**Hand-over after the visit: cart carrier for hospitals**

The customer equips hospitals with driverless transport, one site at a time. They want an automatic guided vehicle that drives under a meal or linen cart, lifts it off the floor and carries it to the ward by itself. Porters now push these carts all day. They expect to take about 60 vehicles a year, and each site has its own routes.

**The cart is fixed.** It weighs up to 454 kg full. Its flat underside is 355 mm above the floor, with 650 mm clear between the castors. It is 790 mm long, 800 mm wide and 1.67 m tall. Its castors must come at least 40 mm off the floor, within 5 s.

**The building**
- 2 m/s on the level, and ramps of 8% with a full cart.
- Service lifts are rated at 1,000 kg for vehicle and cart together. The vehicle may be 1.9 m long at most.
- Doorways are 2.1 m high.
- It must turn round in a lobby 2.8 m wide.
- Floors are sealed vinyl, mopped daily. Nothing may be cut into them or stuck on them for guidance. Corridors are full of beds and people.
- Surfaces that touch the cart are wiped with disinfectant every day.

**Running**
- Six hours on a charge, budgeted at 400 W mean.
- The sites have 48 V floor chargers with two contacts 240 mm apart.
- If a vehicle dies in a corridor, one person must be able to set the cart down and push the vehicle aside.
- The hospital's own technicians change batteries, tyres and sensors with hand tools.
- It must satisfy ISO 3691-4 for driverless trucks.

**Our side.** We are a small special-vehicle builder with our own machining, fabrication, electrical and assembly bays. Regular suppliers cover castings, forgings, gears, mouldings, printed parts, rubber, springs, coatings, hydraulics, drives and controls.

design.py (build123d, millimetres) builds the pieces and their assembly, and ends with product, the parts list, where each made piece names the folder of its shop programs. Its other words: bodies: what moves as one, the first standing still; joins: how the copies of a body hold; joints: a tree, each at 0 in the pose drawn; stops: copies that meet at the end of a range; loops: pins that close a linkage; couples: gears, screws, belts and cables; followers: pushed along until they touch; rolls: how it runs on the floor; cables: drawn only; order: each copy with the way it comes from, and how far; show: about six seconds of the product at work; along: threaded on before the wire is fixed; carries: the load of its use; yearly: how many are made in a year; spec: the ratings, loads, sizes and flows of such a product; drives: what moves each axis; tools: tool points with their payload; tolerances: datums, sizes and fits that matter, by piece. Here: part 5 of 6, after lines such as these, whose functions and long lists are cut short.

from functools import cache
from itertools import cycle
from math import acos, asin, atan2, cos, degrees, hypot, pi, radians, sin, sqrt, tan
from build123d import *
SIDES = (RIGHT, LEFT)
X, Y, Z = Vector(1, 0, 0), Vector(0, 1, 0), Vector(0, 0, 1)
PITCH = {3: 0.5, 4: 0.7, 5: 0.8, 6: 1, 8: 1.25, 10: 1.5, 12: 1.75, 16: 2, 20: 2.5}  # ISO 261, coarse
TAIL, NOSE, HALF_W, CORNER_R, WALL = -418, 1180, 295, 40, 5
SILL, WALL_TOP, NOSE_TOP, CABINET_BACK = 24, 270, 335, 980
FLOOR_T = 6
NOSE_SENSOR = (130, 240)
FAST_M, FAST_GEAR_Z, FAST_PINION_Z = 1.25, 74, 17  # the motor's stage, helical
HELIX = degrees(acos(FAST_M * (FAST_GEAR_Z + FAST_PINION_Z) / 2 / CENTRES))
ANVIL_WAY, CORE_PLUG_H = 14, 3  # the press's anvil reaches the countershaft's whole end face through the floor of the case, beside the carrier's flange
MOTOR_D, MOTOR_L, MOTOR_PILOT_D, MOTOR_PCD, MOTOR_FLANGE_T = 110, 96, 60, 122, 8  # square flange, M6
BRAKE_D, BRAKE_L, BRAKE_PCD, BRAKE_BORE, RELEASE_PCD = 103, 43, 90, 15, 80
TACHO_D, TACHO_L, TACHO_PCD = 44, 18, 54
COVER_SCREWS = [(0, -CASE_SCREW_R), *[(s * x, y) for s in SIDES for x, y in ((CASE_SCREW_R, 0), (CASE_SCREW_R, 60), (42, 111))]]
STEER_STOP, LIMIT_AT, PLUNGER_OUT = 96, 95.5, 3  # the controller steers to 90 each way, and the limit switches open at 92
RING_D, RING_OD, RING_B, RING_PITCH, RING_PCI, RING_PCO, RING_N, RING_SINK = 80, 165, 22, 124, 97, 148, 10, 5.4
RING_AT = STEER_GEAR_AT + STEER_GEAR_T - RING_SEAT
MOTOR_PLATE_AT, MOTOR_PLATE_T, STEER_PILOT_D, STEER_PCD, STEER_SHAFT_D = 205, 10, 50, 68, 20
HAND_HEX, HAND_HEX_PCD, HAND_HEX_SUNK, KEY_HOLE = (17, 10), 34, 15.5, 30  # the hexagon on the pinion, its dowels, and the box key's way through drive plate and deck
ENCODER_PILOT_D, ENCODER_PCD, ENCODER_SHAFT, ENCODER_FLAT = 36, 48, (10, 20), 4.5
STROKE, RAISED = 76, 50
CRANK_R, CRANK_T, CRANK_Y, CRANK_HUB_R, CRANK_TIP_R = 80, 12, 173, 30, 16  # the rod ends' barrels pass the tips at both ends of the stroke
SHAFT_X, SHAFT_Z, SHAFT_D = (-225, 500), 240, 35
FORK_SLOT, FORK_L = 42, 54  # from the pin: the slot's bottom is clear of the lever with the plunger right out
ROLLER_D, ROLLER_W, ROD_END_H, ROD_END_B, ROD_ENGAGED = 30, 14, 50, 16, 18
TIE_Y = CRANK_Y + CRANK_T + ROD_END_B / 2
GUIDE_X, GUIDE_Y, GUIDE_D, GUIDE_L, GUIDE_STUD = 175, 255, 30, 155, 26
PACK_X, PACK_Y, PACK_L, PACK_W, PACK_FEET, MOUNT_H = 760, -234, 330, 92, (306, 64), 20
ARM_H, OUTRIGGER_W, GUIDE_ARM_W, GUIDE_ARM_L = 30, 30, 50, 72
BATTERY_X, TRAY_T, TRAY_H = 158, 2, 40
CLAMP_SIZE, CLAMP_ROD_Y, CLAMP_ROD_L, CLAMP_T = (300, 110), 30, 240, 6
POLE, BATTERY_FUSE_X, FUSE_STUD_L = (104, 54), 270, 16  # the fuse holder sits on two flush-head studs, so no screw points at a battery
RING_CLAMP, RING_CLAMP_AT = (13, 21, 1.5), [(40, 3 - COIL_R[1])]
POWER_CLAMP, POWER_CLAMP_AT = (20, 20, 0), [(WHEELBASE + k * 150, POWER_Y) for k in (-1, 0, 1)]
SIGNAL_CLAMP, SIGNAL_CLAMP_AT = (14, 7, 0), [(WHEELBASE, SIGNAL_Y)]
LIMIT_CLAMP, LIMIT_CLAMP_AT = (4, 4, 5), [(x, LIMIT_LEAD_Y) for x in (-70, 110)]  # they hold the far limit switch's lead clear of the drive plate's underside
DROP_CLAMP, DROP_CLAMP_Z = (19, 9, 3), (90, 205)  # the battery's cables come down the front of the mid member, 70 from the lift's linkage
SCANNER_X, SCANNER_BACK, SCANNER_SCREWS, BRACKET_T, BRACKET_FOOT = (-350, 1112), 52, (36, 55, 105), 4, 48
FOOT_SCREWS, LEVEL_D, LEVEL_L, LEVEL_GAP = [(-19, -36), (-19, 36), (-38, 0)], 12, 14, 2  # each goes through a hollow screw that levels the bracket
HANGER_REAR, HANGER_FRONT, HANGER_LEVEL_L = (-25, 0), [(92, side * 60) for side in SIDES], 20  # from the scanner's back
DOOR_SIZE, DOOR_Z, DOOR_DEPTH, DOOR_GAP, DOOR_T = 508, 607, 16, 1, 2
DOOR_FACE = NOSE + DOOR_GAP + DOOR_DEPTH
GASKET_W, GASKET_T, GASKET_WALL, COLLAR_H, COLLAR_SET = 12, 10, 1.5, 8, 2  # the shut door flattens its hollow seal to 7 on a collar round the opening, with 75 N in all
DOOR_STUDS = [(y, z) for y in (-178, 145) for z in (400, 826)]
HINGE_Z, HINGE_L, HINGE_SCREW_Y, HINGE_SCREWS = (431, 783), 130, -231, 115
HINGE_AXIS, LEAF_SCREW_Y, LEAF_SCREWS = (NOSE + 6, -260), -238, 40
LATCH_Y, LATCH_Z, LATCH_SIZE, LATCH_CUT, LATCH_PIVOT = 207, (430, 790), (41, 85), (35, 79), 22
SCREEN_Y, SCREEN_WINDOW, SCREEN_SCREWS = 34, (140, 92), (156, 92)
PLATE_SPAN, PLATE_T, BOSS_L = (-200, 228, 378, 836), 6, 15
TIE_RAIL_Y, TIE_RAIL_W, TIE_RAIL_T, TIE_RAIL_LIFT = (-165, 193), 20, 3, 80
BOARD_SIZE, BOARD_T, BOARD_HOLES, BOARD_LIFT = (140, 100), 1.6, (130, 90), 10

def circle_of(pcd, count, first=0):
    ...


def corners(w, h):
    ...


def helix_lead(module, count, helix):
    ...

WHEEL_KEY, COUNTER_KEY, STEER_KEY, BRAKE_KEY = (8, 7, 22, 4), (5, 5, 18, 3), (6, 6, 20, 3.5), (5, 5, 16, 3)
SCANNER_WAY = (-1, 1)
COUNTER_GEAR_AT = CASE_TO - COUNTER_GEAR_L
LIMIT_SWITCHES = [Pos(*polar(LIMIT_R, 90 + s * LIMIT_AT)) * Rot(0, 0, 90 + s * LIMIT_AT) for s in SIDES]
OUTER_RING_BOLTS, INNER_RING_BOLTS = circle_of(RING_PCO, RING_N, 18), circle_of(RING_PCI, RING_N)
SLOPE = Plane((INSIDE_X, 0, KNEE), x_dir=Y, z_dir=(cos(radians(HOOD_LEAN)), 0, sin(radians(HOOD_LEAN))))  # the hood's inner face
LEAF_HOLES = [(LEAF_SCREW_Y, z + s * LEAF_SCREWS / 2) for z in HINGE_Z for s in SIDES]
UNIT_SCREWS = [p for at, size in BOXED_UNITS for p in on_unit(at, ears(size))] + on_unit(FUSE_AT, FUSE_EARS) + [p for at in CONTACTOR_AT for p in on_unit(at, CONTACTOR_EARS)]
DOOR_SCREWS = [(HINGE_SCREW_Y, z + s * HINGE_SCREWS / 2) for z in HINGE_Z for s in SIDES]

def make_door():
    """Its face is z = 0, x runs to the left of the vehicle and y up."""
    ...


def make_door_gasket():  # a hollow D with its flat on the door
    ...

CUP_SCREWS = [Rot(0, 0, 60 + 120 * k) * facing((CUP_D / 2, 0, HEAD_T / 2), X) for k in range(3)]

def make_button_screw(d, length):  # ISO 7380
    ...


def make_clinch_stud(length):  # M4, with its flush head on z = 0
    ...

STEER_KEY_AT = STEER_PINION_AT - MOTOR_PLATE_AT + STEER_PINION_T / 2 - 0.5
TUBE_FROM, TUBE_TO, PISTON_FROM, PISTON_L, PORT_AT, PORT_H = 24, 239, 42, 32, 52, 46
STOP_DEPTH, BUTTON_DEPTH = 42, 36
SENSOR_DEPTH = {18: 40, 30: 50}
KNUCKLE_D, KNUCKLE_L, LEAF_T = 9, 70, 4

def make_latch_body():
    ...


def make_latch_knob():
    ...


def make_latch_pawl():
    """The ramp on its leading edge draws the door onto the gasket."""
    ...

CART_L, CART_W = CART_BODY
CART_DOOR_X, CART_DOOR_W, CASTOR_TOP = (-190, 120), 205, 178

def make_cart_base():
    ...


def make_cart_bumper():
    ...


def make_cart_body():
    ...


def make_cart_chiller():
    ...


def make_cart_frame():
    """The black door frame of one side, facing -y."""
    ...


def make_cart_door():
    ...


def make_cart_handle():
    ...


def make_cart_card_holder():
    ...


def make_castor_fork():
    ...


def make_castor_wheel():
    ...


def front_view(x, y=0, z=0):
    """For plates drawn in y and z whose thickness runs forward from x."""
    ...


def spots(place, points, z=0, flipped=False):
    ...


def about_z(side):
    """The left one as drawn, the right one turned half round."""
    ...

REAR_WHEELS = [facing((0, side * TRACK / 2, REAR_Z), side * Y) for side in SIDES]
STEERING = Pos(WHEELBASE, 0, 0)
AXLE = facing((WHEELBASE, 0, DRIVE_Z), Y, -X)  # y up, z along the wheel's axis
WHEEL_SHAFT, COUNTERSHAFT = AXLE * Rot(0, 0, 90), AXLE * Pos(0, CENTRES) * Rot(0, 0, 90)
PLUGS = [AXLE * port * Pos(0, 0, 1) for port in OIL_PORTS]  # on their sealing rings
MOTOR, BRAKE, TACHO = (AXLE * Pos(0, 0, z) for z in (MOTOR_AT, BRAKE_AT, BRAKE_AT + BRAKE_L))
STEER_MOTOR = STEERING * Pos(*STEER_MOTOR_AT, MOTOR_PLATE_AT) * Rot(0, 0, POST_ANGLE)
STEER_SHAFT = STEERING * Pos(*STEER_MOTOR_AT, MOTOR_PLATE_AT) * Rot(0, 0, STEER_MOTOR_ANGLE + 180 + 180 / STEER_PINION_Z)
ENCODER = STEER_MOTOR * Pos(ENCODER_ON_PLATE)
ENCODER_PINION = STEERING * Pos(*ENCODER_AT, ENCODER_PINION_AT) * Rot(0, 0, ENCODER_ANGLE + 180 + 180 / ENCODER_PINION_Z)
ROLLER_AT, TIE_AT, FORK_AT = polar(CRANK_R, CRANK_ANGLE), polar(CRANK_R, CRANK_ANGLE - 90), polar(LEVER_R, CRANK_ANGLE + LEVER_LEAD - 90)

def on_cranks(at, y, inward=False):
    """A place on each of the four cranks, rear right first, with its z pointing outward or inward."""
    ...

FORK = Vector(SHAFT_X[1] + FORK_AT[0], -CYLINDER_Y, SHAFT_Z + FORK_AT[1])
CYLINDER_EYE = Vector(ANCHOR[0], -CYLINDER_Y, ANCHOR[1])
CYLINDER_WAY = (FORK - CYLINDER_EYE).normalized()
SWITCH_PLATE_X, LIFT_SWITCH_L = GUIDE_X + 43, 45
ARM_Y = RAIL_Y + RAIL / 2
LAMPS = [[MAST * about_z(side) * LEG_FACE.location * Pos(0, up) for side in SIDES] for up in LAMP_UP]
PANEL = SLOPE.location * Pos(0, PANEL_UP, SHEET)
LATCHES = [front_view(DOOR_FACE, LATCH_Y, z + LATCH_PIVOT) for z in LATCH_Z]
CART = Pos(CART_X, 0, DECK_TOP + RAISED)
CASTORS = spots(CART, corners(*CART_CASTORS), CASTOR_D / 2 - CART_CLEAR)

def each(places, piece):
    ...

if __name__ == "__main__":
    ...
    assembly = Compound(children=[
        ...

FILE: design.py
        *each(spots(front_view(NOSE + LEAF_T), LEAF_HOLES), make_button_screw(4, 10)),  # Leaf screw
        front_view(DOOR_FACE, 0, DOOR_Z) * make_door(),  # Door-1
        *each(spots(front_view(DOOR_FACE), DOOR_SCREWS), make_button_screw(4, 8)),  # Door screw, thread lock
        *each(spots(front_view(DOOR_FACE), DOOR_STUDS, flipped=True), make_clinch_stud(10)),  # Door stud
        front_view(DOOR_FACE - DOOR_T - GASKET_T) * make_door_gasket(),  # Door gasket-1
        *each(LATCHES, make_latch_body()),  # Latch body
        *each(LATCHES, make_latch_knob()),  # Latch knob
        *each(LATCHES, make_latch_pawl()),  # Latch pawl

        CART * make_cart_base(),  # Cart base-1
        CART * make_cart_bumper(),  # Cart bumper-1
        CART * make_cart_body(),  # Cart body-1
        CART * make_cart_chiller(),  # Cart chiller-1
        *each([CART * about_z(side) for side in SIDES], make_cart_frame()),  # Cart frame
        *each([CART * about_z(side) * Pos(x, 0) for side in SIDES for x in CART_DOOR_X], make_cart_door()),  # Cart door
        *each([CART * about_z(side) * Pos(s * (CART_L / 2 - 8), -CART_W / 2 - 42) for side in SIDES for s in SIDES], make_cart_handle()),  # Cart handle
        CART * make_cart_card_holder(),  # Cart card holder-1
        *each(CASTORS, make_castor_fork()),  # Cart castor
        *each([place * Rot(90, 0, 0) for place in CASTORS], make_castor_wheel()),  # Cart wheel
    ])


# The product

def named(piece, *numbers):
    return [f"{piece}-{n}" for n in numbers or (1,)]


def every(piece, count):
    return named(piece, *range(1, count + 1))


def ones(*pieces):
    return [f"{piece}-1" for piece in pieces]


def thread(d, start, end, male=False, pitch=None):
    return {"male": male, "d": d, "pitch": pitch or PITCH[d], "from": list(Vector(start)), "to": list(Vector(end))}


def threads_at(d, points, z0, z1):
    return [thread(d, (x, y, z0), (x, y, z1)) for x, y in points]


def made(material, finish, *pieces):
    return {piece: {"folder": piece.lower().replace(" ", "_"), "material": material, "finish": finish} for piece in pieces}


def standard(size, *pieces, **more):
    return {piece: {"bought": size, **more} for piece in pieces}


def unit(name, material, finish, grams, *threads, **more):
    return {"bought": name, "material": material, "finish": finish, "grams": grams, **({"threads": list(threads)} if threads else {}), **more}


def barrel_thread(d, pitch, depth):
    return thread(d, (0, 0, 0), (0, 0, -depth), True, pitch)


def panel_nut(d, pitch, height, grams):
    return unit(f"panel nut M{d} x {pitch}", "brass", "nickel", grams, thread(d, (0, 0, 0), (0, 0, height), pitch=pitch))


def cart_part(material, finish, grams):
    return unit("hospital meal cart", material, finish, grams, prop=True)


STEEL, WHITE, BLACK, GREY = "mild steel S235", "white paint", "black plastic", "dark grey paint"
CYLINDER = f"hydraulic plunger cylinder 25 x 100, single-acting, one rod seal, eye and fork with a slot {FORK_SLOT} deep, G1/4 elbow with hose-burst valve, 200 bar"
TRACTION_MOTOR = "brushless AC servo motor 48 V, 1.5 kW, 5 N m, 12 N m peak, 3500 rpm, oil-tight flange, bored shaft with cross hole"
STEERING_MOTOR = "brushless servo gear motor 48 V, 250 W, planetary gearbox 64:1, 40 N m, 80 N m peak, with encoder"
BRAKE_UNIT = "spring-applied brake 12 N m, 24 V, 25 W, bore 15, 103 x 43, with two hand release screws"
ENCODER_UNIT = "absolute multi-turn safety encoder 58 mm, shaft 10 x 20 with flat, CANopen Safety, PL d, 24 V"
RING_UNIT, WHEEL_UNIT = "bolted crossed roller bearing 80 x 165 x 22, sealed, static 50.9 kN", "antistatic polyurethane wheel 250 x 55, cast iron centre, 1100 kg"
SCANNER_UNIT, NAV_UNIT = "safety laser scanner 24 V, 6 W, 270 degrees", "navigation laser scanner 24 V, 20 W, 360 degrees"
STOP_UNIT, ROLLER_UNIT = "emergency stop mushroom 40 mm, one-piece 22 mm body with chrome collar, two NC contacts", "cam follower KR30, M12 x 1.5 stud"
LIMIT_UNIT = "flat limit switch with domed plunger, 1 NC, 24 V, 1.5 mm travel"
BUSH_UNIT = "spherical plain bearing GE25 UK, 25 x 42 x 20, PTFE lined, maintenance-free, 51 kN"
ROD_END_UNIT, HINGE_UNIT, LATCH_UNIT = "female rod end M12, bore 12, 19 kN", "concealed-leaf door hinge 130", "flush quarter-turn latch 41 x 85 with detent"

pieces = {
    **made(STEEL, WHITE, "Floor", "Right wall", "Left wall", "Stringer", "Gusset", "Mid member", "Front member", "Tail beam", "Ledge", "Guide shelf",
           "Switch plate", "Nose back", "Nose top", "Battery tray", "Cabinet shell", "Cabinet hood", "Cabinet back", "Cabinet roof", "Cabinet floor",
           "Roof rib", "Plate boss", "Collar post", "Collar rail", "Door", "Mast leg", "Mast liner", "Mast foot", "Mast head", "Scanner cup", "Cup ring",
           "Thrust ring", "Anchor spacer", "Tie ladder", "Hatch seat"),
    **made(STEEL, GREY, "Deck rail", "Cross tube", "Flat tube", "Outrigger", "Guide arm", "Sensor tab", "Drive plate"),
    **made(STEEL, "zinc steel", "Tail scanner bracket", "Nose scanner bracket", "Drip tray", "Battery clamp", "Motor plate", "Motor post", "Nose hatch",
           "Bush block", "Wheel spacer", "Ring spacer", "Tie rod", "Wheel hub"),
    **made("structural steel S355", GREY, "Lift shaft", "Bell crank", "Lift lever"),
    **made("wear steel 450 HB", GREY, "Roller track"),
    **made("steel C45", "zinc steel", "Rear axle", "Anchor pin", "Guide post", "Bearing carrier"),
    **made("steel C45", "blackened steel", "Steering gear", "Steering pinion", "Steering hexagon", "Encoder pinion", "End washer"),
    **made("steel C45", "steel", "Cone spacer"),
    **made("alloy steel 42CrMo4", "blackened steel", "Wheel shaft"),
    **made("case-hardening steel 16MnCr5", "steel", "Wheel gear", "Counter gear", "Countershaft", "Motor pinion"),
    **made("aluminium 6061-T6", "aluminium", "Gear case", "Gear cover", "Guide block"),
    **made("aluminium 5052-H32", "aluminium", "Electrical plate", "Tie rail"),
    **made("aluminium 5052-H32", "black paint", "Operator panel"),
    **made("stainless steel 304", "stainless steel", "Deck skin", "Skin boss", "Tail filler", "Deck upstand"),
    **made("acetal (POM)", "white plastic", "Guide liner", "Charge insulator"),
    **made("copper", "copper", "Charge contact"),
    **made("rubber EPDM", "black rubber", "Deck strip", "Edge strip", "Rest pad", "Finger guard", "Battery packing", "Battery divider"),
    **made("PA12", WHITE, "Sensor box", "Speaker cover"),
    **made("PA12", "white plastic", "Cable guide"),
    **made("FR4", "green plastic", "IO board"),

    **standard("ISO4762 M3x8", "Traction encoder screw", "Board screw"),
    **standard("ISO4762 M3x12", "Limit switch screw"),
    **standard("ISO4762 M4x8", "Unit screw, thread lock"),
    **standard("ISO4762 M4x12", "Bulkhead screw", "Drive connector screw"),
    **standard("ISO4762 M4x16", "Steering encoder screw, thread lock"),
    **standard("ISO4762 M4x20", "Cable guide screw, thread lock"),
    **standard("ISO4762 M4x30", "Fan screw", "Plug screw"),
    **standard("ISO4762 M5x10", "Scanner screw, thread lock", "Junction screw", "Cable clamp screw, thread lock", "Tie rail screw"),
    **standard("ISO4762 M5x16", "Navigation screw"),
    **standard("ISO4762 M5x30", "Outer ring screw", "Inner ring screw"),
    **standard("ISO4762 M5x50", "Brake screw"),
    **standard("ISO4762 M6x10", "Pack screw, thread lock"),
    **standard("ISO4762 M6x16", "Pinion screw, thread lock", "Electrical plate screw, thread lock"),
    **standard("ISO4762 M6x20", "Bracket screw, thread lock", "Steering motor screw", "Motor screw, thread lock"),
    **standard("ISO4762 M6x25", "Cover screw", "Nose bracket screw, thread lock"),
    **standard("ISO4762 M8x16", "Mast screw, thread lock"),
    **standard("ISO4762 M8x20", "Wheel screw, thread lock", "Steering stop, thread lock"),
    **standard("ISO4762 M8x25", "Carrier screw, thread lock", "Case screw", "Steering dog, thread lock"),
    **standard("ISO4762 M10x20", "Cabinet screw, thread lock"),
    **standard("ISO4762 M10x30", "Drive plate screw"),
    **standard("ISO4762 M10x40", "Block screw", "Guide screw"),
    **standard("ISO4762 M10x100", "Post screw"),
    **standard("ISO4762 M12x45", "Tie bolt"),
    **standard("ISO7380 M3x6", "Service port screw, thread lock"),
    **standard("ISO7380 M4x8", "Speaker screw, thread lock", "Door screw, thread lock"),
    **standard("ISO7380 M4x10", "Leaf screw"),
    **standard("ISO7380 M4x8", "Panel screw, thread lock", finish="blackened steel"),
    **standard("ISO7380 M4x10", "Screen screw, thread lock", finish="blackened steel"),
    **standard("ISO7380 M4x20", "Lamp screw"),
    **standard("ISO7380 M8x20", "Deck screw, thread lock", finish="blackened steel"),
    **standard("ISO10642 M3x12", "Cup screw", finish=WHITE),
    **standard("ISO10642 M6x12", "Hatch screw, thread lock"),
    **standard("ISO10642 M8x20", "End screw, thread lock"),
    **standard("ISO4026 M4x8", "Encoder set screw, thread lock"),
    **standard("TAPPING 4.2x16", "Speaker cover screw", "Sensor box screw"),
    **standard(f"ROD M6x{CLAMP_ROD_L}", "Clamp rod"),
    **standard("ISO2338 6x20", "Dowel", "Hexagon dowel"),
    **standard("ISO2338 8x24", "Drive plate dowel"),
    **standard("CLINCH M4", "Clinch nut"),
    **standard("STUD M4x10", "Door stud", finish="zinc steel"),
    **standard(f"STUD M4x{FUSE_STUD_L}", "Battery fuse stud"),
    **standard("ISO4032 M6", "Rod jam nut"),
    **standard("ISO10511 M4", "Battery fuse nut"),
    **standard("ISO7040 M6", "Clamp nut"),
    **standard("ISO7040 M10", "Post nut"),
    **standard("ISO7040 M12", "Tie nut"),
    **standard("ISO7040 M16", "Anchor nut"),
    **standard("ISO7040 M20", "Axle nut"),
    **standard("ISO4032 M10", "Contact nut"),
    **standard("ISO4032 M12x1.5", "Roller nut, thread lock"),
    **standard("ISO4035 M10", "Lug nut"),
    **standard("ISO4035 M12", "Jam nut"),
    **standard("ISO7089 M10", "Post washer"),
    **standard("ISO7089 M20", "Axle washer"),
    **standard("DIN6799 12", "Fork clip"),
    **standard("BEARING 6202", "Counter bearing outer", "Counter bearing inner"),

    "Rear wheel": unit(WHEEL_UNIT, "cast iron", "grey paint", 5000),
    "Rear tread": unit(WHEEL_UNIT, "polyurethane", "#3a3a3a plastic", 720),
    "Rear bearing outer": unit("ball bearing 6206-2RS, 30 x 62 x 16", "bearing steel", "steel", 140),
    "Rear bearing inner": unit("ball bearing 6206-2RS, 30 x 62 x 16", "bearing steel", "steel", 60),
    "Drive tyre": unit("polyurethane press-on tyre 210 x 70 for a 170 hub, on a steel band, 1000 kg", "polyurethane", "#3a3a3a plastic", 1700),  # the band is 169.8 until it is pressed on, and is drawn as fitted
    "Wheel bearing cup": unit("taper roller bearing 32006, 30 x 55 x 17", "bearing steel", "ground steel", 56),
    "Wheel bearing cone": unit("taper roller bearing 32006, 30 x 55 x 17", "bearing steel", "ground steel", 114),
    "Shaft seal": unit("radial shaft seal 40 x 55 x 7, NBR", "rubber NBR", "black rubber", 15),
    **{piece: unit("parallel key DIN 6885 A {} x {} x {}, quenched and tempered".format(*key), "alloy steel 42CrMo4", "steel", grams)
       for piece, key, grams in (("Wheel key", WHEEL_KEY, 9), ("Counter key", COUNTER_KEY, 3), ("Steering key", STEER_KEY, 5), ("Brake key", BRAKE_KEY, 3))},
    "Pinion pin": unit("heavy spring pin 4 x 24 to ISO 8752", "spring steel", "blackened steel", 1.4),
    "Oil plug": unit("screw plug DIN908 M10x1, steel, hexagon socket 5", STEEL, "zinc steel", 7.3, thread(10, (0, 0, -1.5), (0, 0, -8), True, 1)),
    "Breather": unit("gearbox breather plug M10x1 with splash baffle", "brass", "brass", 12, thread(10, (0, 0, -1.5), (0, 0, -8), True, 1)),
    "Core plug": unit(f"cup core plug {ANVIL_WAY} x {CORE_PLUG_H}", "steel", "zinc steel", 1.4),
    "Oil plug ring": unit("flat sealing ring DIN 7603 10 x 14 x 1, copper, for M10", "copper, annealed", "copper", 0.6),
    "Traction motor": unit(TRACTION_MOTOR, "steel", "black paint", 4700, *threads_at(5, circle_of(BRAKE_PCD, 3, 90), MOTOR_L, MOTOR_L - 14)),
    "Traction rotor": unit(TRACTION_MOTOR, "steel", "steel", 1650),
    "Brake": unit(BRAKE_UNIT, "steel", "zinc steel", 1400, *threads_at(3, circle_of(TACHO_PCD, 2), BRAKE_L, BRAKE_L - 8)),
    "Brake disc": unit(BRAKE_UNIT, "steel", "black", 160),
    "Traction encoder": unit("sine-cosine hollow-shaft safety encoder 44 mm, 1024 lines, PL d, 5 V", "plastic", BLACK, 50),
    "Steering bearing outer": unit(RING_UNIT, "bearing steel", "ground steel", 1479),
    "Steering bearing inner": unit(RING_UNIT, "bearing steel", "ground steel", 1121, *threads_at(5, INNER_RING_BOLTS, RING_B, 0)),
    "Steering motor": unit(STEERING_MOTOR, "steel", "black paint", 3900, *threads_at(6, circle_of(STEER_PCD, 4, 45), 0, -12)),
    "Steering motor shaft": unit(STEERING_MOTOR, "steel", "steel", 300, thread(6, (0, 0, STEER_KEY_AT + 12), (0, 0, STEER_KEY_AT - 6))),
    "Steering encoder": unit(ENCODER_UNIT, "aluminium", "aluminium", 300, *threads_at(4, circle_of(ENCODER_PCD, 3), 0, -8)),
    "Steering encoder shaft": unit(ENCODER_UNIT, "stainless steel", "steel", 40),
    "Key plug": unit(f"rubber blanking plug for a {KEY_HOLE} hole, 3 mm panel", "rubber EPDM", "black rubber", 7),
    "Stop collar": unit("spacer sleeve 8.4 x 13 x 6", "steel", "zinc steel", 4),
    "Limit switch": unit(LIMIT_UNIT, "PBT", "yellow plastic", 10),
    "Limit plunger": unit(LIMIT_UNIT, "stainless steel", "steel", 2),
    "Cylinder barrel": unit(CYLINDER, "steel", "black paint", 1600),
    "Cylinder rod": unit(CYLINDER, "steel, hard chromed", "chrome", 1300),
    "Power pack": unit("hydraulic power pack 48 V, 0.35 kW, gear pump 0.25 cm3, 0.65 l/min at 2900 rpm, 0.8 l tank, check valve, 170 bar relief valve, 24 V lowering valve with flow regulator", "steel", "grey paint", 7500),
    "Rubber mount": unit("rubber buffer mount 20 x 20 M6, stud and tapped hole", "rubber on steel plates", "black rubber", 20,
                         barrel_thread(6, 1, TRAY_T + FLOOR_T), thread(6, (0, 0, MOUNT_H), (0, 0, MOUNT_H - 8))),
    "Lever bush": unit("wrapped composite bush 16 x 18 x 12", "steel with bronze and PTFE lining", "tin-plated steel", 5),
    "Shaft bush": unit(BUSH_UNIT, "steel with PTFE lining", "steel", 62),
    "Shaft bush ball": unit(BUSH_UNIT, "bearing steel, hard chromed", "chrome", 58),
    "Fork pin": unit("clevis pin 16 x 36 with groove, hardened", "steel", "zinc steel", 66),
    "Rod end": unit(ROD_END_UNIT, "steel", "zinc steel", 81, thread(12, (ROD_END_H, 0, 0), (ROD_END_H - 22, 0, 0))),
    "Rod end ball": unit(ROD_END_UNIT, "bearing steel", "chrome", 26),
    "Roller stud": unit(ROLLER_UNIT, "bearing steel", "steel", 45, thread(12, (0, 0, -CRANK_T), (0, 0, -25), True, 1.5)),
    "Lift roller": unit(ROLLER_UNIT, "bearing steel", "ground steel", 45),
    "Lift switch": unit("inductive proximity switch M12, 24 V, range 4 mm", "brass", "nickel", 25, barrel_thread(12, 1, LIFT_SWITCH_L)),
    "Lift switch nut": panel_nut(12, 1, 4, 4),
    "Cart sensor": unit("diffuse photoelectric sensor M18, 24 V, range 100 mm", "brass", "nickel", 60, barrel_thread(18, 1, SENSOR_DEPTH[18])),
    "Tag reader": unit("RFID read head M18, 24 V, range 50 mm", "brass", "nickel", 60, barrel_thread(18, 1, SENSOR_DEPTH[18])),
    "Battery": unit("sealed lead-acid AGM battery 12 V 75 Ah, BCI group 24, 260 x 168 x 211, with handles", "lead in ABS", "#4a4f55 plastic", 22500),
    "Insulating washer": unit("nylon washer 10.5 x 40 x 4", "PA6", "white plastic", 5),
    "Safety scanner": unit(SCANNER_UNIT, "aluminium", "yellow paint", 1100,
                           *[thread(5, (-SCANNER_BACK, s * SCANNER_SCREWS[0], z), (10 - SCANNER_BACK, s * SCANNER_SCREWS[0], z)) for s in SIDES for z in SCANNER_SCREWS[1:]]),
    "Safety scanner window": unit(SCANNER_UNIT, "PC", BLACK, 100),
    **{piece: unit(f"hollow levelling screw M12 x 1 x {length}, bore 6.6", "steel", "zinc steel", grams, thread(LEVEL_D, (0, 0, length - 3), (0, 0, 0), True, 1))
       for piece, length, grams in (("Levelling screw", LEVEL_L, 9), ("Nose levelling screw", HANGER_LEVEL_L, 13))},
    "Levelling nut": panel_nut(LEVEL_D, 1, 4, 4),
    "Safety edge": unit("self-adhesive safety edge switch 16 x 13, trips after 2 mm, 24 V", "rubber EPDM", "black rubber", 260),
    "Nose sensor": unit("ultrasonic sensor M30, 24 V", "plastic", BLACK, 90, barrel_thread(30, 1.5, SENSOR_DEPTH[30])),
    "Nose sensor nut": panel_nut(30, 1.5, 5, 16),
    "Junction box": unit("sensor junction box, 12 x M8, 24 V", "PBT", "yellow plastic", 200),
    "Navigation scanner": unit(NAV_UNIT, "aluminium", "blue paint", 2100),
    "Navigation scanner window": unit(NAV_UNIT, "PC", BLACK, 300),
    "Red lamp": unit("LED marker lamp, red, 24 V, 2 W", "PC", "#8e1020 plastic", 60),
    "Amber lamp": unit("LED marker lamp, amber, 24 V, 2 W", "PC", "#d8681a plastic", 60),
    "Speaker": unit("loudspeaker 64 mm, 8 ohm, 5 W", "steel", "black", 150),
    "Antenna": unit("rod antenna 2.4 GHz, bulkhead mount", "plastic", BLACK, 30, barrel_thread(12, 1, 16)),
    "Antenna nut": panel_nut(12, 1, 4, 4),
    "Emergency stop body": unit(STOP_UNIT, "PA6", "chrome", 45, barrel_thread(22, 1.5, STOP_DEPTH)),
    "Emergency stop button": unit(STOP_UNIT, "PA6", "red plastic", 14),
    "Reset button": unit("push button 22 mm, stainless, 1 NO, 24 V", "stainless steel", "stainless steel", 40, barrel_thread(22, 1.5, BUTTON_DEPTH)),
    "Key switch": unit("key switch 22 mm, 2 NO, 60 V", "zinc", "chrome", 55, barrel_thread(22, 1.5, BUTTON_DEPTH)),
    "Pendant socket": unit("circular panel connector, 7 poles, 22 mm", "PA6", BLACK, 30, barrel_thread(22, 1.5, BUTTON_DEPTH)),
    "Service port": unit("D-sub panel socket, 9 poles", "steel", "nickel", 8),
    "Button nut": panel_nut(22, 1.5, 6, 10),
    "Touch screen": unit("colour touch screen 6.5 inch, 24 V, 7 W", "glass and plastic", "#39423c plastic", 550, *threads_at(4, corners(*SCREEN_SCREWS), 0, -9)),
    "Pilot light": unit("panel indicator M8 x 1, brass body, 24 V", "brass", "#8e1020 plastic", 6, barrel_thread(8, 1, 18)),
    "Pilot light nut": panel_nut(8, 1, 4, 1.5),
    "Photo eye": unit("photoelectric sensor M18, 24 V", "plastic", BLACK, 30, barrel_thread(18, 1, SENSOR_DEPTH[18])),
    "Photo eye nut": panel_nut(18, 1, 4, 7),
    "Grommet": unit("rubber grommet for a 40 hole, 10 mm panel", "rubber", "black rubber", 12),
    "Mast grommet": unit("sleeve grommet for a 20 hole, 17 mm wall", "rubber", "black rubber", 3),
    "Eye grommet": unit("rubber grommet for a 16 hole, 3 mm panel", "rubber", "black rubber", 1),
    "Lead bush": unit("push-in rubber cable bush for an 8 hole, 5 mm wall", "rubber", "black rubber", 0.3),
    **{piece: unit("cable clamp with rubber lining, opening {} x {}".format(*clamp), "PA6", BLACK, grams)
       for piece, clamp, grams in (("Motor cable clamp", RING_CLAMP, 15), ("Power cable clamp", POWER_CLAMP, 5), ("Signal cable clamp", SIGNAL_CLAMP, 3),
                                   ("Battery cable clamp", DROP_CLAMP, 5), ("Limit cable clamp", LIMIT_CLAMP, 3))},
    "Cable lug": unit("crimp cable lug DIN 46235 M10, 16 mm2", "copper", "tinned copper", 10),
    "Bulkhead connector": unit("heavy-duty modular connector, size 24 B, keyed, bulkhead housing with latched hood, 100 A and signal modules", "aluminium", "grey paint", 650),
    "Drive connector": unit("hybrid motor connector, keyed, 3 x 100 A and 12 signal poles, mated pair", "PBT", BLACK, 130),
    "Fan": unit("fan 80 x 25, 24 V, 2 W, with finger guard", "PBT", BLACK, 90),
    "Battery plug": unit("battery connector 120 A, mated pair", "PC", "blue plastic", 160),
    "Battery fuse": unit("fuse holder with 100 A fuse, 80 V", "PA6", BLACK, 130),
    "Main fuse": unit("fuse holder with 80 A fuse, 80 V", "PA6", BLACK, 130),
    "Fuse box": unit("fuse box 58 V with two 15 A fuses and a 10 A fuse", "PA6", BLACK, 110),
    "Contactor": unit("DC contactor 48 V 100 A with mirror contact, 24 V coil with suppressor", "PA6", BLACK, 430),
    "Precharge unit": unit("precharge module 48 V: relay with 24 V coil, 22 ohm resistor and 3 A fuse", "PA6", BLACK, 120),
    "Rescue unit": unit("backup battery module 24 V 2 Ah with charger, fuse and three-way key selector", "PA6", "red plastic", 750),
    "Converter": unit("DC converter 48 V to 24 V, 240 W, fused outputs", "aluminium", "aluminium", 600),
    "Traction inverter": unit("AC motor controller 48 V, 1.7 kW, 35 A, CANopen, two-channel STO", "aluminium", "black paint", 1700),
    "Steering drive": unit("servo drive 48 V, 20 A peak, CANopen, two-channel STO", "aluminium", "aluminium", 550),
    "Vehicle computer": unit("vehicle control computer 24 V, 15 W, CAN, Ethernet, audio", "aluminium", "blue paint", 1100),
    "Safety controller": unit("safety controller 24 V, PL d, two channels, 2 A outputs, with speed and angle monitor for two safety encoders", "PA6", "yellow plastic", 550),
    "Radio": unit("WLAN radio client 24 V, 5 W", "aluminium", "grey paint", 300),
    "Standoff": unit("hexagon standoff M3 x 10, male and female", "brass", "nickel", 2, barrel_thread(3, 0.5, PLATE_T), thread(3, (0, 0, BOARD_LIFT), (0, 0, 2))),
    "Tie rail post": unit("hexagon standoff M5 x 80, male and female", "steel", "zinc steel", 33, barrel_thread(5, 0.8, PLATE_T), thread(5, (0, 0, TIE_RAIL_LIFT), (0, 0, TIE_RAIL_LIFT - 12))),
    "Door gasket": unit("self-adhesive hollow D seal 12 x 10, EPDM sponge, 40 N/m when flattened by 3", "foam EPDM", "black foam", 45),
    "Hinge leaf": unit(HINGE_UNIT, "steel", WHITE, 130),
    "Hinge strap": unit(HINGE_UNIT, "steel", WHITE, 190, *[thread(4, (x, HINGE_SCREW_Y - HINGE_AXIS[1], s * HINGE_SCREWS / 2), (x - 6, HINGE_SCREW_Y - HINGE_AXIS[1], s * HINGE_SCREWS / 2))
                                                        for x in [DOOR_FACE - DOOR_T - HINGE_AXIS[0]] for s in SIDES]),
    "Latch body": unit(LATCH_UNIT, "PA6", "#77756c plastic", 40),
    "Latch knob": unit(LATCH_UNIT, "zinc", "chrome", 25),
    "Latch pawl": unit(LATCH_UNIT, "steel", "zinc steel", 12),

    "Cart base": cart_part("stainless steel", "stainless steel", 22000),
    "Cart bumper": cart_part("PVC", "#e4e0d6 plastic", 800),
    "Cart body": cart_part("stainless steel", "stainless steel", 60000),
    "Cart chiller": cart_part("steel", "black paint", 20000),
    "Cart frame": cart_part("plastic", BLACK, 3000),
    "Cart door": cart_part("stainless steel", "stainless steel", 4000),
    "Cart handle": cart_part("stainless steel", "#cfc7a8 plastic", 400),
    "Cart card holder": cart_part("plastic", "white plastic", 100),
    "Cart castor": cart_part("steel", "zinc steel", 800),
    "Cart wheel": cart_part("PA6", "#a8a88c plastic", 500),
}
pieces["Guide post"]["threads"] = [thread(16, (0, 0, 0), (0, 0, GUIDE_STUD), True)]  # set with thread lock
pieces["Guide arm"]["threads"] = threads_at(16, [(0, GUIDE_Y - ARM_Y)], 0, ARM_H)

CART_PARTS = [*ones("Cart base", "Cart bumper", "Cart body", "Cart chiller", "Cart card holder"), *every("Cart frame", 2),
              *[copy for piece in ("Cart door", "Cart handle", "Cart castor", "Cart wheel") for copy in every(piece, 4)]]


def crank_parts(shaft, *numbers):
    return [*named("Lift shaft", shaft), *[copy for piece in ("Bell crank", "Shaft bush ball", "Rod end ball", "Tie bolt", "Tie nut", "Roller stud", "Roller nut, thread lock") for copy in named(piece, *numbers)]]

bodies = {
    "frame": ones("Floor"),
    "steered unit": [*ones("Gear case", "Bearing carrier", "Shaft seal", "Core plug", "Gear cover", "Breather", "Traction motor", "Brake", "Traction encoder", "Steering gear",
                           "Cable guide", "Stop collar", "Steering dog, thread lock", "Steering bearing outer"),
                     *every("Oil plug", 2), *every("Oil plug ring", 3), *every("Cable guide screw, thread lock", 3),
                     *every("Carrier screw, thread lock", 6), *every("Wheel bearing cup", 2), *every("Counter bearing outer", 2), *every("Dowel", 4), *every("Cover screw", len(COVER_SCREWS)),
                     *every("Motor screw, thread lock", 4), *every("Brake screw", 3), *every("Traction encoder screw", 2), *every("Case screw", 4), *every("Outer ring screw", RING_N)],
    "drive wheel": [*ones("Wheel shaft", "Wheel gear", "Cone spacer", "End washer", "End screw, thread lock", "Wheel hub", "Drive tyre"), *every("Wheel key", 2), *every("Wheel screw, thread lock", 6), *every("Wheel bearing cone", 2)],
    "countershaft": [*ones("Countershaft", "Counter key", "Counter gear"), *every("Counter bearing inner", 2)],
    "traction rotor": ones("Traction rotor", "Motor pinion", "Pinion pin", "Brake key", "Brake disc"),
    "steering pinion": [*ones("Steering motor shaft", "Steering key", "Steering pinion", "Steering hexagon", "Pinion screw, thread lock"), *every("Hexagon dowel", 2)],
    "encoder pinion": ones("Steering encoder shaft", "Encoder pinion", "Encoder set screw, thread lock"),
    "right wheel": [*ones("Rear wheel", "Rear tread"), *named("Rear bearing outer", 1, 2)],
    "left wheel": [*named("Rear wheel", 2), *named("Rear tread", 2), *named("Rear bearing outer", 3, 4)],
    "deck": [*ones("Deck skin", "Deck upstand", "Tail filler", "Key plug", "Flat tube", "Sensor tab", "Cart sensor", "Tag reader"), *[c for piece in ("Deck rail", "Cross tube", "Guide arm", "Guide post", "Deck strip", "Edge strip") for c in every(piece, 2)],
             *[c for piece in ("Outrigger", "Skin boss", "Roller track", "Deck screw, thread lock") for c in every(piece, 4)],
             *CART_PARTS],  # the cart only rests on the deck, and stays on its castors in the lowest 28 of the stroke
    "rear cranks": crank_parts(1, 1, 2),
    "front cranks": [*crank_parts(2, 3, 4), *ones("Lift lever", "Lever bush")],
    **{f"roller {n}": named("Lift roller", n) for n in range(1, 5)},
    **{f"tie rod {n}": [*named("Tie rod", n), *named("Rod end", n, n + 2), *named("Jam nut", n, n + 2)] for n in (1, 2)},
    **{f"limit {n}": named("Limit plunger", n) for n in (1, 2)},
    "cylinder": ones("Cylinder barrel"),
    "piston": ones("Cylinder rod", "Fork pin", "Fork clip"),
    "door": [*ones("Door", "Door gasket"), *every("Hinge strap", 2), *every("Door screw, thread lock", 4), *every("Door stud", 4), *every("Latch body", 2)],
    **{f"latch {n}": [*named("Latch knob", n), *named("Latch pawl", n)] for n in (1, 2)},
}


def joined(how, to, copies):
    return [[copy, to, how] for copy in copies]


def paired(how, first, second, count):
    return [[f"{first}-{n}", f"{second}-{n}", how] for n in range(1, count + 1)]


WALLS = ones("Right wall", "Left wall")
SHELL_NUTS, HOOD_NUTS = every("Clinch nut", 4), named("Clinch nut", *range(5, 11))
LEG_NUTS = {1: named("Clinch nut", 11, 12, 15, 16), 2: named("Clinch nut", 13, 14, 17, 18)}

joins = [
    # MIG fillet welds; the seams that show are ground flush
    *joined("weld", "Floor-1", [*WALLS, *every("Stringer", 2), *every("Hatch seat", 2), *ones("Mid member", "Battery tray")]),
    *joined("weld", "Left wall-1", ones("Right wall")),
    *[join for n, wall in enumerate(WALLS, 1) for join in (
        *joined("weld", wall, [*ones("Front member", "Tail beam", "Nose back", "Nose top"), *named("Ledge", n, n + 2), *named("Gusset", n), *named("Guide shelf", n)]),
        *joined("weld", f"Stringer-{n}", [*ones("Mid member"), *named("Gusset", n), *named("Guide shelf", n), *named("Thrust ring", n)]),
        *joined("weld", f"Deck rail-{n}", [*every("Cross tube", 2), *ones("Flat tube"), *named("Outrigger", n, n + 2), *named("Roller track", n, n + 2), *named("Guide arm", n)]),
        *joined("weld", f"Mast leg-{n}", [*ones("Mast liner", "Mast head"), *named("Mast foot", n)]),
        *joined("weld", f"Lift shaft-{n}", named("Bell crank", 2 * n - 1, 2 * n)),
        *joined("press", f"Lift shaft-{n}", named("Shaft bush ball", 2 * n - 1, 2 * n)),
        *joined("glue", wall, named("Safety edge", n)),
        *joined("press", wall, named("Lead bush", n)),
        *joined("press", f"Mast leg-{n}", LEG_NUTS[n]),
        *joined("press", f"Rear wheel-{n}", named("Rear bearing outer", 2 * n - 1, 2 * n)))],
    *joined("weld", "Guide shelf-2", ones("Switch plate")),
    *joined("weld", "Stringer-1", ones("Anchor spacer")),
    *joined("weld", "Deck skin-1", [*every("Skin boss", 4), *ones("Tail filler", "Deck upstand")]),
    *joined("weld", "Nose top-1", ones("Nose back")),
    *joined("weld", "Deck rail-1", ones("Sensor tab")),
    *joined("weld", "Lift shaft-2", ones("Lift lever")),
    *joined("weld", "Mast leg-2", ones("Mast leg")),
    *joined("weld", "Cabinet shell-1", [*ones("Cabinet hood", "Cabinet back", "Cabinet floor"), *every("Collar post", 2), *every("Collar rail", 2), *every("Tie ladder", 2)]),
    *joined("weld", "Cabinet hood-1", ones("Cabinet back", "Cabinet roof")),
    *joined("weld", "Cabinet back-1", [*ones("Cabinet roof", "Cabinet floor"), *every("Plate boss", 4)]),
    *[join for plate in ones("Cabinet back", "Cabinet roof", "Cabinet hood") for join in joined("weld", plate, every("Roof rib", 4))],
    *joined("weld", "Scanner cup-1", ones("Cup ring")),
    *joined("glue", "Tail beam-1", named("Rest pad", 1, 2)),
    *joined("glue", "Battery tray-1", [*every("Battery packing", 4), *every("Battery divider", 2)]),
    *joined("glue", "Front member-1", named("Rest pad", 3, 4)),
    *joined("glue", "Deck skin-1", [*every("Deck strip", 2), *every("Edge strip", 2)]),
    *joined("glue", "Door-1", ones("Door gasket")),
    *joined("glue", "Nose back-1", ones("Finger guard")),
    *joined("press", "Door-1", every("Door stud", 4)),
    *joined("press", "Battery clamp-1", every("Battery fuse stud", 2)),
    *joined("snap", "Door-1", every("Latch body", 2)),
    *joined("snap", "Nose top-1", ones("Grommet")),
    *joined("snap", "Deck skin-1", ones("Key plug")),
    *joined("snap", "Cabinet roof-1", every("Mast grommet", 2)),
    *joined("snap", "Cabinet shell-1", every("Eye grommet", 2)),
    *joined("press", "Wheel hub-1", ones("Drive tyre")),
    *joined("press", "Bearing carrier-1", [*every("Wheel bearing cup", 2), *ones("Shaft seal")]),
    # Gears and inner rings are pressed on cold. The wheel shaft stands on its flange and the countershaft on an anvil pin through the case, so no force passes through a bearing
    *joined("press", "Wheel shaft-1", ones("Wheel bearing cone", "Wheel gear")),
    *joined("press", "Countershaft-1", [*every("Counter bearing inner", 2), *ones("Counter gear")]),
    *joined("press", "Gear case-1", every("Dowel", 4)),
    *joined("press", "Gear case-1", ones("Core plug")),  # with anaerobic sealant; a shouldered drift sets it at the foot of the chamfer
    *joined("press", "Front member-1", named("Drive plate dowel", 1)),
    *joined("press", "Mid member-1", named("Drive plate dowel", 2)),
    *joined("press", "Traction rotor-1", ones("Motor pinion", "Pinion pin")),  # the far end of the motor's shaft stands on the press table
    *joined("press", "Cabinet shell-1", SHELL_NUTS),
    *joined("press", "Cabinet hood-1", HOOD_NUTS),
    *joined("press", "Lift lever-1", ones("Lever bush")),
    *joined("press", "Steering pinion-1", every("Hexagon dowel", 2)),
    *paired("press", "Shaft bush", "Bush block", 4),
    *paired("press", "Guide liner", "Guide block", 2),
    *[["Cart base-1", strip, "rests"] for strip in every("Deck strip", 2)],
]


def hinge(name, on, moves, place, axis, **more):
    return {"name": name, "type": "hinge", "on": on, "moves": moves, "at": list(place.position), "axis": list(axis), **more}


TIE_PINS, ROLLERS = on_cranks(TIE_AT, TIE_Y), on_cranks(ROLLER_AT, CRANK_Y - 1 - ROLLER_W / 2)

joints = [
    hinge("steer", "frame", "steered unit", STEERING * Pos(0, 0, RING_AT + RING_B / 2), Z, range=[-STEER_STOP, STEER_STOP]),  # stop to stop; in work it turns 90 each way
    hinge("drive", "steered unit", "drive wheel", AXLE, Y),
    hinge("countershaft", "steered unit", "countershaft", COUNTERSHAFT * Pos(0, 0, COUNTER_GEAR_AT), Y),
    hinge("traction rotor", "steered unit", "traction rotor", MOTOR, Y),
    hinge("steering pinion", "frame", "steering pinion", STEER_MOTOR, Z),
    hinge("encoder pinion", "frame", "encoder pinion", ENCODER, Z),
    *[{"name": f"limit {n}", "type": "slide", "on": "frame", "moves": f"limit {n}", "at": list((STEERING * place * Pos(0, 0, WALL_TOP - 6)).position), "axis": list(Z), "range": [0, 1.5]}
      for n, place in enumerate(LIMIT_SWITCHES, 1)],
    hinge("right wheel", "frame", "right wheel", REAR_WHEELS[0], Y),
    hinge("left wheel", "frame", "left wheel", REAR_WHEELS[1], Y),
    {"name": "lift", "type": "slide", "on": "frame", "moves": "deck", "at": [GUIDE_X, 0, SHAFT_Z], "axis": list(Z), "range": [-RAISED, STROKE - RAISED]},  # the upper switch stops the pump; the plunger's collar stops it 4 higher
    *[hinge(name, "frame", name, Pos(x, 0, SHAFT_Z), Y) for name, x in zip(("rear cranks", "front cranks"), SHAFT_X)],
    *[hinge(f"roller {n}", "rear cranks" if n < 3 else "front cranks", f"roller {n}", place, Y) for n, place in enumerate(ROLLERS, 1)],
    *[hinge(f"tie rod {n}", "front cranks", f"tie rod {n}", TIE_PINS[n + 1], Y) for n in (1, 2)],
    hinge("cylinder", "frame", "cylinder", Pos(CYLINDER_EYE), Y),
    {"name": "piston", "type": "slide", "on": "cylinder", "moves": "piston", "at": list(CYLINDER_EYE + CYLINDER_WAY * TUBE_TO), "axis": list(CYLINDER_WAY)},
    hinge("door", "frame", "door", Pos(*HINGE_AXIS, DOOR_Z), -Z, range=[0, 100], after={"latch 1": 90, "latch 2": 90}, holds_by="hand"),
    *[hinge(f"latch {n}", "door", f"latch {n}", place, -X, range=[0, 90], holds_by=[f"Latch knob-{n}", f"Latch body-{n}"]) for n, place in enumerate(LATCHES, 1)],
]

loops = [
    *[{"between": ["deck", f"roller {n}"], "type": "slot", "at": list(place.position), "axis": list(Y), "along": list(X)} for n, place in enumerate(ROLLERS, 1)],
    *[{"between": [f"tie rod {n}", "rear cranks"], "at": list(TIE_PINS[n - 1].position), "axis": list(Y)} for n in (1, 2)],
    {"between": ["piston", "front cranks"], "at": list(FORK), "axis": list(Y)},
]


def put(copies, way=None, travel=0):
    copies = ones(copies) if isinstance(copies, str) and copies[0] != "@" else [copies] if isinstance(copies, str) else copies
    return {"put": copies, **({"from": list(way), "travel": travel} if way is not None else {})}


def lead(copies, *moves):
    """A step whose way in has several straight moves, listed from its place outward."""
    return {**put(copies), "path": [list(move) for move in moves]}


def by_door(copies, *moves):
    """Brought in through the cabinet's door opening."""
    return lead(copies, *moves, X * 250)


def group(name, *steps):
    return {"group": name, "steps": list(steps)}


def axis_of(place):
    return Plane(place).z_dir


OUT = {1: -Y, 2: Y}  # the right copy comes first
PANEL_OUT, UP_TO_DOOR, DOWN_TO_DOOR = SLOPE.z_dir, Z * 70, Z * -280


def rear_wheel_steps(n):
    out = OUT[n]
    bearing = lambda k: [f"Rear bearing outer-{k}", f"Rear bearing inner-{k}"]
    return [group(f"rear wheel {n}", put([f"Rear wheel-{n}", f"Rear tread-{n}"]), put(bearing(2 * n - 1), -out, 30), put(named("Wheel spacer", n), out, 60), put(bearing(2 * n), out, 30)),
            put(f"@rear wheel {n}", Z, 300), put(named("Rear axle", n), out, 125),
            put(named("Axle washer", n), -out, 40), put(named("Axle nut", n), -out, 40)]


def scanner_unit(n, bracket, feet, away):
    """A scanner on its bracket, with the levelling screws that the bracket carries."""
    way = X * SCANNER_WAY[n - 1]
    return group(f"scanner {n}", put(bracket), put(named("Levelling nut", *feet), away, 10), put(named("Levelling screw", *feet), away, 20),
                 put([f"Safety scanner-{n}", f"Safety scanner window-{n}"], way, 20), put(named("Scanner screw, thread lock", *range(4 * n - 3, 4 * n + 1)), -way, 20))


def lift_shaft(n):
    cranks = {2 * n - 1: -Y, 2 * n: Y}
    lever_steps = [put("Lift lever", -Y, 60), put("Lever bush", -Y, 20)] if n == 2 else []
    return group(f"lift shaft {n}", put(named("Lift shaft", n)), *[put(named("Bell crank", k), out, 130) for k, out in cranks.items()], *lever_steps,
                 *[step for k, out in cranks.items() for step in (group(f"bush block {k}", put(named("Bush block", k)), put([f"Shaft bush-{k}", f"Shaft bush ball-{k}"], -out, 25)), put(f"@bush block {k}", out, 30))])


def tie_rod(n):
    rod_end = lambda k: [f"Rod end-{k}", f"Rod end ball-{k}"]
    return group(f"tie rod {n}", put(named("Tie rod", n)), put(named("Jam nut", n), -X, 30), put(named("Jam nut", n + 2), X, 30), put(rod_end(n), -X, 25), put(rod_end(n + 2), X, 25))


def tie_bolt(k):
    return lead(named("Tie bolt", k), OUT[2 - k % 2] * -50, Z * -60)


order = [  # each weldment is welded and coated before anything is fitted to it, and cables are laid before their clamps
    # Chassis weldment
    put("Floor"), put([*ones("Battery tray"), *every("Hatch seat", 2)], Z, 50), put(every("Stringer", 2), Z, 50), put("Mid member", Z, 250), put(every("Gusset", 2), Z, 250),
    *[put(named("Thrust ring", n), OUT[n], 10) for n in (1, 2)], put("Anchor spacer", -Y, 10),
    put("Switch plate", Y, 80), put(every("Guide shelf", 2), Z, 80), put("Right wall", -Y, 320), put("Left wall", Y, 320),
    put(every("Ledge", 4), Z, 100), put("Front member", Z, 100), put("Tail beam", Z, 50), put("Nose back", Z, 80), put("Nose top", Z, 30),
    put([*every("Rest pad", 4), *every("Drive plate dowel", 2)], Z, 20), put([*every("Battery packing", 4), *every("Battery divider", 2)], Z, 300), *[put(named("Lead bush", n), -OUT[n], 10) for n in (1, 2)],
    # Running gear, contacts and sensors
    *rear_wheel_steps(1), *rear_wheel_steps(2),
    put(every("Charge insulator", 2), -Z, 15), put(every("Charge contact", 2), -Z, 35), put(every("Insulating washer", 2), Z, 30), put(every("Contact nut", 2), Z, 25),
    put(every("Cable lug", 2), Z, 15), put(every("Lug nut", 2), Z, 15),
    scanner_unit(1, "Tail scanner bracket", (1, 2, 3), Z), lead("@scanner 1", X * 16, Z * 340), put(named("Bracket screw, thread lock", 1, 2, 3), Z, 300),
    put(every("Bulkhead connector", 2), Z, 20), put(every("Bulkhead screw", 8), Z, 70), put("Grommet", Z, 20),
    put("Nose sensor", X, 60), lead("Nose sensor nut", X * -55, Y * -NOSE_SENSOR[0], Z * 200),
    put(named("Levelling nut", 5, 6), Z, 10), put(every("Nose levelling screw", 2), Z, 25), put("Fan", Z, 10), put(every("Fan screw", 4), Z, 35),
    put([*named("Emergency stop body", 3), *named("Emergency stop button", 3)], -X, 50), put(named("Button nut", 3), X, 45),
    put("Junction box", Z, 60), put(every("Junction screw", 2), Z, 20),
    put([*every("Power cable clamp", 3), *ones("Signal cable clamp")], Z, 30), put(every("Cable clamp screw, thread lock", 8), Z, 20),
    put(every("Battery cable clamp", 2), X, 30), put(named("Cable clamp screw, thread lock", 9, 10, 11, 12), X, 20),
    put(every("Lift switch", 2), X, 35), put(every("Lift switch nut", 2), X, 35),
    # Lift
    lead(ones("Cylinder barrel", "Cylinder rod"), X * 320, Y * 150, Z * 300), put("Anchor pin", -Y, 120), put("Anchor nut", Y, 60),
    put("Drip tray", Z, 280), put(every("Rubber mount", 4), Z, 30), put("Power pack", Z, 280), put(every("Pack screw, thread lock", 4), Z, 20),
    group("linkage", lift_shaft(1), put("@lift shaft 1"),
          *[step for n in (1, 2) for step in (tie_bolt(n), tie_rod(n), put(f"@tie rod {n}", OUT[n], 40), put(named("Tie nut", n), OUT[n], 20))],
          lift_shaft(2), put("@lift shaft 2", Z, 80),
          *[step for n in (1, 2) for step in (tie_bolt(n + 2), lead(named("Tie nut", n + 2), OUT[n] * 20, Z * -60))]),
    put("@linkage", Z, 200), put(every("Block screw", 8), Z, 60), lead("Fork pin", Y * 38, Z * -60), put("Fork clip", X, 30),
    *[step for n in (1, 2) for step in (group(f"guide {n}", put(named("Guide block", n)), put(named("Guide liner", n), -Z, 50)), put(f"@guide {n}", Z, 80))],
    put(every("Guide screw", 4), Z, 60),
    # Steer-drive module; its gear oil, and the flange sealant under carrier, cover and motor, aren't drawn
    group("drive module",
          put("Gear case"), put(named("Dowel", 1, 2), Y, 20), put(named("Dowel", 3, 4), Z, 20),
          put("Bearing carrier", -Y, 25), put(every("Carrier screw, thread lock", 6), -Y, 70),
          put(ones("Wheel bearing cup", "Wheel bearing cone"), -Y, 35), put("Shaft seal", -Y, 15), put("Wheel shaft", -Y, 110),
          put("Cone spacer", Y, 90), put([*named("Wheel bearing cup", 2), *named("Wheel bearing cone", 2)], Y, 70),
          group("countershaft", put("Countershaft"), put("Counter key", Z, 10), put(ones("Counter bearing outer", "Counter bearing inner"), -Y, 15)), put("@countershaft", Y, 70),
          *[lead(named("Wheel key", n), Z * 8 * side, Y * 50) for n, side in enumerate(SIDES, 1)], put("Wheel gear", Y, 65), put("End washer", Y, 40), put("End screw, thread lock", Y, 50),
          put("Counter gear", Y, 35), put([*named("Counter bearing outer", 2), *named("Counter bearing inner", 2)], Y, 15), put("Core plug", -Y, 70),
          put("Gear cover", Y, 20), put(every("Cover screw", len(COVER_SCREWS)), Y, 30),
          group("motor", put(ones("Traction motor", "Traction rotor")), put("Motor pinion", -Y, 30), put("Pinion pin", Z, 30), put("Brake key", Z, 15)),
          {**put("@motor", Y, 35), "lead": helix_lead(FAST_M, FAST_PINION_Z, HELIX), "at": list(MOTOR.position)}, put(every("Motor screw, thread lock", 4), Y, 30),
          *[step for n, plug in enumerate([*every("Oil plug", 2), *ones("Breather")], 1) for step in (put(named("Oil plug ring", n), axis_of(PLUGS[n - 1]), 10), put([plug], axis_of(PLUGS[n - 1]), 20))],
          put("Brake disc", Y, 65), put("Brake", Y, 65), put(every("Brake screw", 3), Y, 60), put("Traction encoder", Y, 20), put(every("Traction encoder screw", 2), Y, 25),
          group("wheel", put("Wheel hub"), put("Drive tyre", Y, 80)), put("@wheel", -Y, 80), put(every("Wheel screw, thread lock", 6), -Y, 25),
          group("steering gear", put("Steering gear"), put("Cable guide", -Z, 100), put(every("Cable guide screw, thread lock", 3), -Z, 25)),
          put("@steering gear", Z, 20), put(every("Case screw", 4), Z, 40), put("Stop collar", Z, 10), put("Steering dog, thread lock", Z, 30),
          put(ones("Steering bearing outer", "Steering bearing inner"), Z, 70), put(every("Outer ring screw", RING_N), Z, 40), put("Ring spacer", Z, 55),
          group("drive plate", put("Drive plate"), put(named("Stop collar", 2, 3), -Z, 10), put(every("Steering stop, thread lock", 2), -Z, 25), put([*every("Limit switch", 2), *every("Limit plunger", 2)], -Z, 10), put(every("Limit switch screw", 4), -Z, 15),
                put(every("Limit cable clamp", 3), -Z, 10), put(named("Cable clamp screw, thread lock", *range(15, 21)), -Z, 15)),
          put("@drive plate", Z, 60), put(every("Inner ring screw", RING_N), Z, 40),
          group("steering motor", put(ones("Steering motor", "Steering motor shaft")), put("Motor plate", Z, 50), put(every("Steering motor screw", 4), Z, 25),
                put("Steering key", Plane(STEER_SHAFT).x_dir, 10), group("pinion", put("Steering pinion"), put(every("Hexagon dowel", 2), Z, 25)), put("@pinion", Z, 30),
                put("Steering hexagon", Z, 10), put("Pinion screw, thread lock", Z, 30),
                put(ones("Steering encoder", "Steering encoder shaft"), -Z, 50), put(every("Steering encoder screw, thread lock", 3), Z, 20),
                put("Encoder pinion", Z, 30), put("Encoder set screw, thread lock", Plane(ENCODER_PINION).x_dir, 12), put(every("Motor post", 2), Z, 15)),
          put("@steering motor", -Z, 80), put(named("Post washer", 1, 2), Z, 10), put(every("Post screw", 2), Z, 110), put(named("Post washer", 3, 4), -Z, 25), put(every("Post nut", 2), -Z, 25),
          put(ones("Motor cable clamp", "Drive connector"), Z, 30), put([*named("Cable clamp screw, thread lock", 13, 14), *every("Drive connector screw", 2)], Z, 30)),
    put("@drive module", Z, 320), put(every("Drive plate screw", 8), Z, 40),
    # Battery rods and lift frame
    put(every("Clamp rod", 2), Z, 260), put(every("Rod jam nut", 2), Z, 240),
    group("lift frame", put("Deck rail"), put([*every("Cross tube", 2), *ones("Flat tube")], Y, 30), put(named("Deck rail", 2), Y, 30), put(every("Roller track", 4), -Z, 50),
          *[put([*named("Outrigger", n, n + 2), *named("Guide arm", n)], OUT[n], 30) for n in (1, 2)], put("Sensor tab", -Y, 30),
          put(every("Guide post", 2), -Z, 35), put(ones("Cart sensor", "Tag reader"), Z, 50)),
    put("@lift frame", Z, 200),
    *[step for n in (1, 2) for step in (lead([*named("Roller stud", n, n + 2), *named("Lift roller", n, n + 2)], OUT[n] * -130, Z * 150),
                                         lead(named("Roller nut, thread lock", n, n + 2), OUT[n] * 13.5, Z * 45, OUT[n] * 120))],
    # The batteries go in and out by their handles, straight through the lift frame
    *[put([battery], Z, 350) for battery in every("Battery", 4)],
    group("battery clamp", put("Battery clamp"), put(every("Battery fuse stud", 2), -Z, 20), put("Battery fuse", Z, 15), put(every("Battery fuse nut", 2), Z, 15)),
    put("@battery clamp", Z, 130), put(every("Clamp nut", 2), Z, 120),
    # Cabinet and mast
    group("cabinet", put("Cabinet back"), put([*every("Plate boss", 4), *every("Roof rib", 4)], X, 20), put("Cabinet roof", Z, 20),
          group("hood", put("Cabinet hood"), put(HOOD_NUTS, -PANEL_OUT, 10)), put("@hood", X, 220), put("Cabinet floor", X, 20),
          group("shell", put("Cabinet shell"), put(SHELL_NUTS, -X, 10), put(every("Collar post", 2), X, 10), put(every("Collar rail", 2), X, 10), put(every("Tie ladder", 2), -X, 120)), put("@shell", X, 220),
          group("mast", put("Mast liner"),
                *[step for n in (1, 2) for step in (group(f"leg {n}", put(named("Mast leg", n)), put(LEG_NUTS[n], -axis_of(LAMPS[0][n - 1]), 10)), put(f"@leg {n}", OUT[n], 80))],
                put(every("Mast foot", 2), -Z, 20), put("Mast head", Z, 20)),
          put("@mast", Z, 20), by_door(every("Mast screw, thread lock", 8), DOWN_TO_DOOR), by_door(every("Mast grommet", 2), DOWN_TO_DOOR),
          put("Speaker", Z, 40), put(every("Speaker screw, thread lock", 4), Z, 15), put("Speaker cover", Z, 30), by_door(every("Speaker cover screw", 2), DOWN_TO_DOOR),
          lead(every("Antenna", 2), Z * 17, X * -60), by_door(every("Antenna nut", 2), DOWN_TO_DOOR),
          put([*named("Emergency stop body", 1, 2), *named("Emergency stop button", 1, 2)], Z, 50),
          *[step for n in (1, 2) for step in (
              by_door(named("Button nut", n), DOWN_TO_DOOR, OUT[n] * -120),
              put(named("Reset button", n), OUT[n], 45), by_door(named("Button nut", n + 3), OUT[n] * -120, DOWN_TO_DOOR),
              put(named("Eye grommet", n), OUT[n], 10), group(f"sensor box {n}", put(named("Sensor box", n)), put(named("Photo eye nut", n), X, 20), put(named("Photo eye", n), -X, 45)),
              put(f"@sensor box {n}", OUT[n], 20), by_door(named("Sensor box screw", 2 * n - 1, 2 * n), OUT[n] * -120),
              put([*named("Red lamp", n), *named("Amber lamp", n)], axis_of(LAMPS[0][n - 1]), 20), put(named("Lamp screw", 2 * n - 1, 2 * n, 2 * n + 3, 2 * n + 4), axis_of(LAMPS[0][n - 1]), 35))],
          put("Key switch", -Y, 45), by_door(named("Button nut", 6), Y * 120, DOWN_TO_DOOR),
          put(ones("Navigation scanner", "Navigation scanner window"), Z, 20), put(every("Navigation screw", 3), Z, 25),  # levelled with shims that aren't drawn
          group("cup", put("Scanner cup"), put("Cup ring", Z, 10)), put("@cup", Z, 220), *[put(named("Cup screw", n), axis_of(place), 15) for n, place in enumerate(CUP_SCREWS, 1)]),
    put("@cabinet", Z, 80), *[by_door(named("Cabinet screw, thread lock", 3 * n - 2, 3 * n - 1, 3 * n), UP_TO_DOOR, OUT[n] * -120) for n in (1, 2)], put("Finger guard", Z, 140),
    group("electrics", put("Electrical plate"),
          put([*ones("Battery plug", "Main fuse", "Fuse box", "Precharge unit", "Rescue unit", "Converter", "Traction inverter", "Steering drive", "Vehicle computer", "Safety controller", "Radio"),
               *every("Contactor", 4), *every("Standoff", 4), *every("Tie rail post", 4)], X, 20),
          put([*every("Unit screw, thread lock", len(UNIT_SCREWS)), *every("Plug screw", 2)], X, 35), put("IO board", X, 20), put(every("Board screw", 4), X, 15),
          put(every("Tie rail", 2), X, 10), put(every("Tie rail screw", 4), X, 15)),
    put("@electrics", X, 220), put(every("Electrical plate screw, thread lock", 4), X, 20),
    # The nose's scanner goes in and out through the floor, with the electrics in place
    scanner_unit(2, "Nose scanner bracket", (4,), -Z), put("@scanner 2", -Z, 310), put(named("Bracket screw, thread lock", 4), -Z, 320),
    by_door(every("Nose bracket screw, thread lock", 2), UP_TO_DOOR), put("Nose hatch", -Z, 15), put(every("Hatch screw, thread lock", 4), -Z, 15),
    put([*every("Hinge leaf", 2), *every("Hinge strap", 2)], X, 20), put(every("Leaf screw", 4), X, 20),
    group("door", put("Door"), put(every("Door stud", 4), X, 15), put("Door gasket", -X, 20), put([*every("Latch body", 2), *every("Latch knob", 2)], X, 30)),
    put("@door", X, 40), put(every("Door screw, thread lock", 4), X, 15),
    *[lead(named("Latch pawl", n), X * -45, Y * -LATCH_Y, Z * (PANEL.position.Z - 10 - z - LATCH_PIVOT), X * 80) for n, z in enumerate(LATCH_Z, 1)],
    group("operator panel", put("Operator panel"), put("Touch screen", -PANEL_OUT, 20), put(every("Screen screw, thread lock", 4), PANEL_OUT, 15),
          put([*named("Key switch", 2), *ones("Pendant socket", "Service port"), *every("Pilot light", 3)], PANEL_OUT, 45), put(every("Service port screw, thread lock", 2), PANEL_OUT, 15),
          put([*named("Button nut", 7, 8), *every("Pilot light nut", 3)], -PANEL_OUT, 40)),
    put("@operator panel", PANEL_OUT, 50), put(every("Panel screw, thread lock", 6), PANEL_OUT, 15),
    # Skin
    group("deck skin", put("Deck skin"), put([*every("Skin boss", 4), *ones("Tail filler")], -Z, 130), put("Deck upstand", Z, 10), put([*every("Deck strip", 2), *every("Edge strip", 2)], Z, 10),
          put("Key plug", Z, 15)), put("@deck skin", Z, 150),
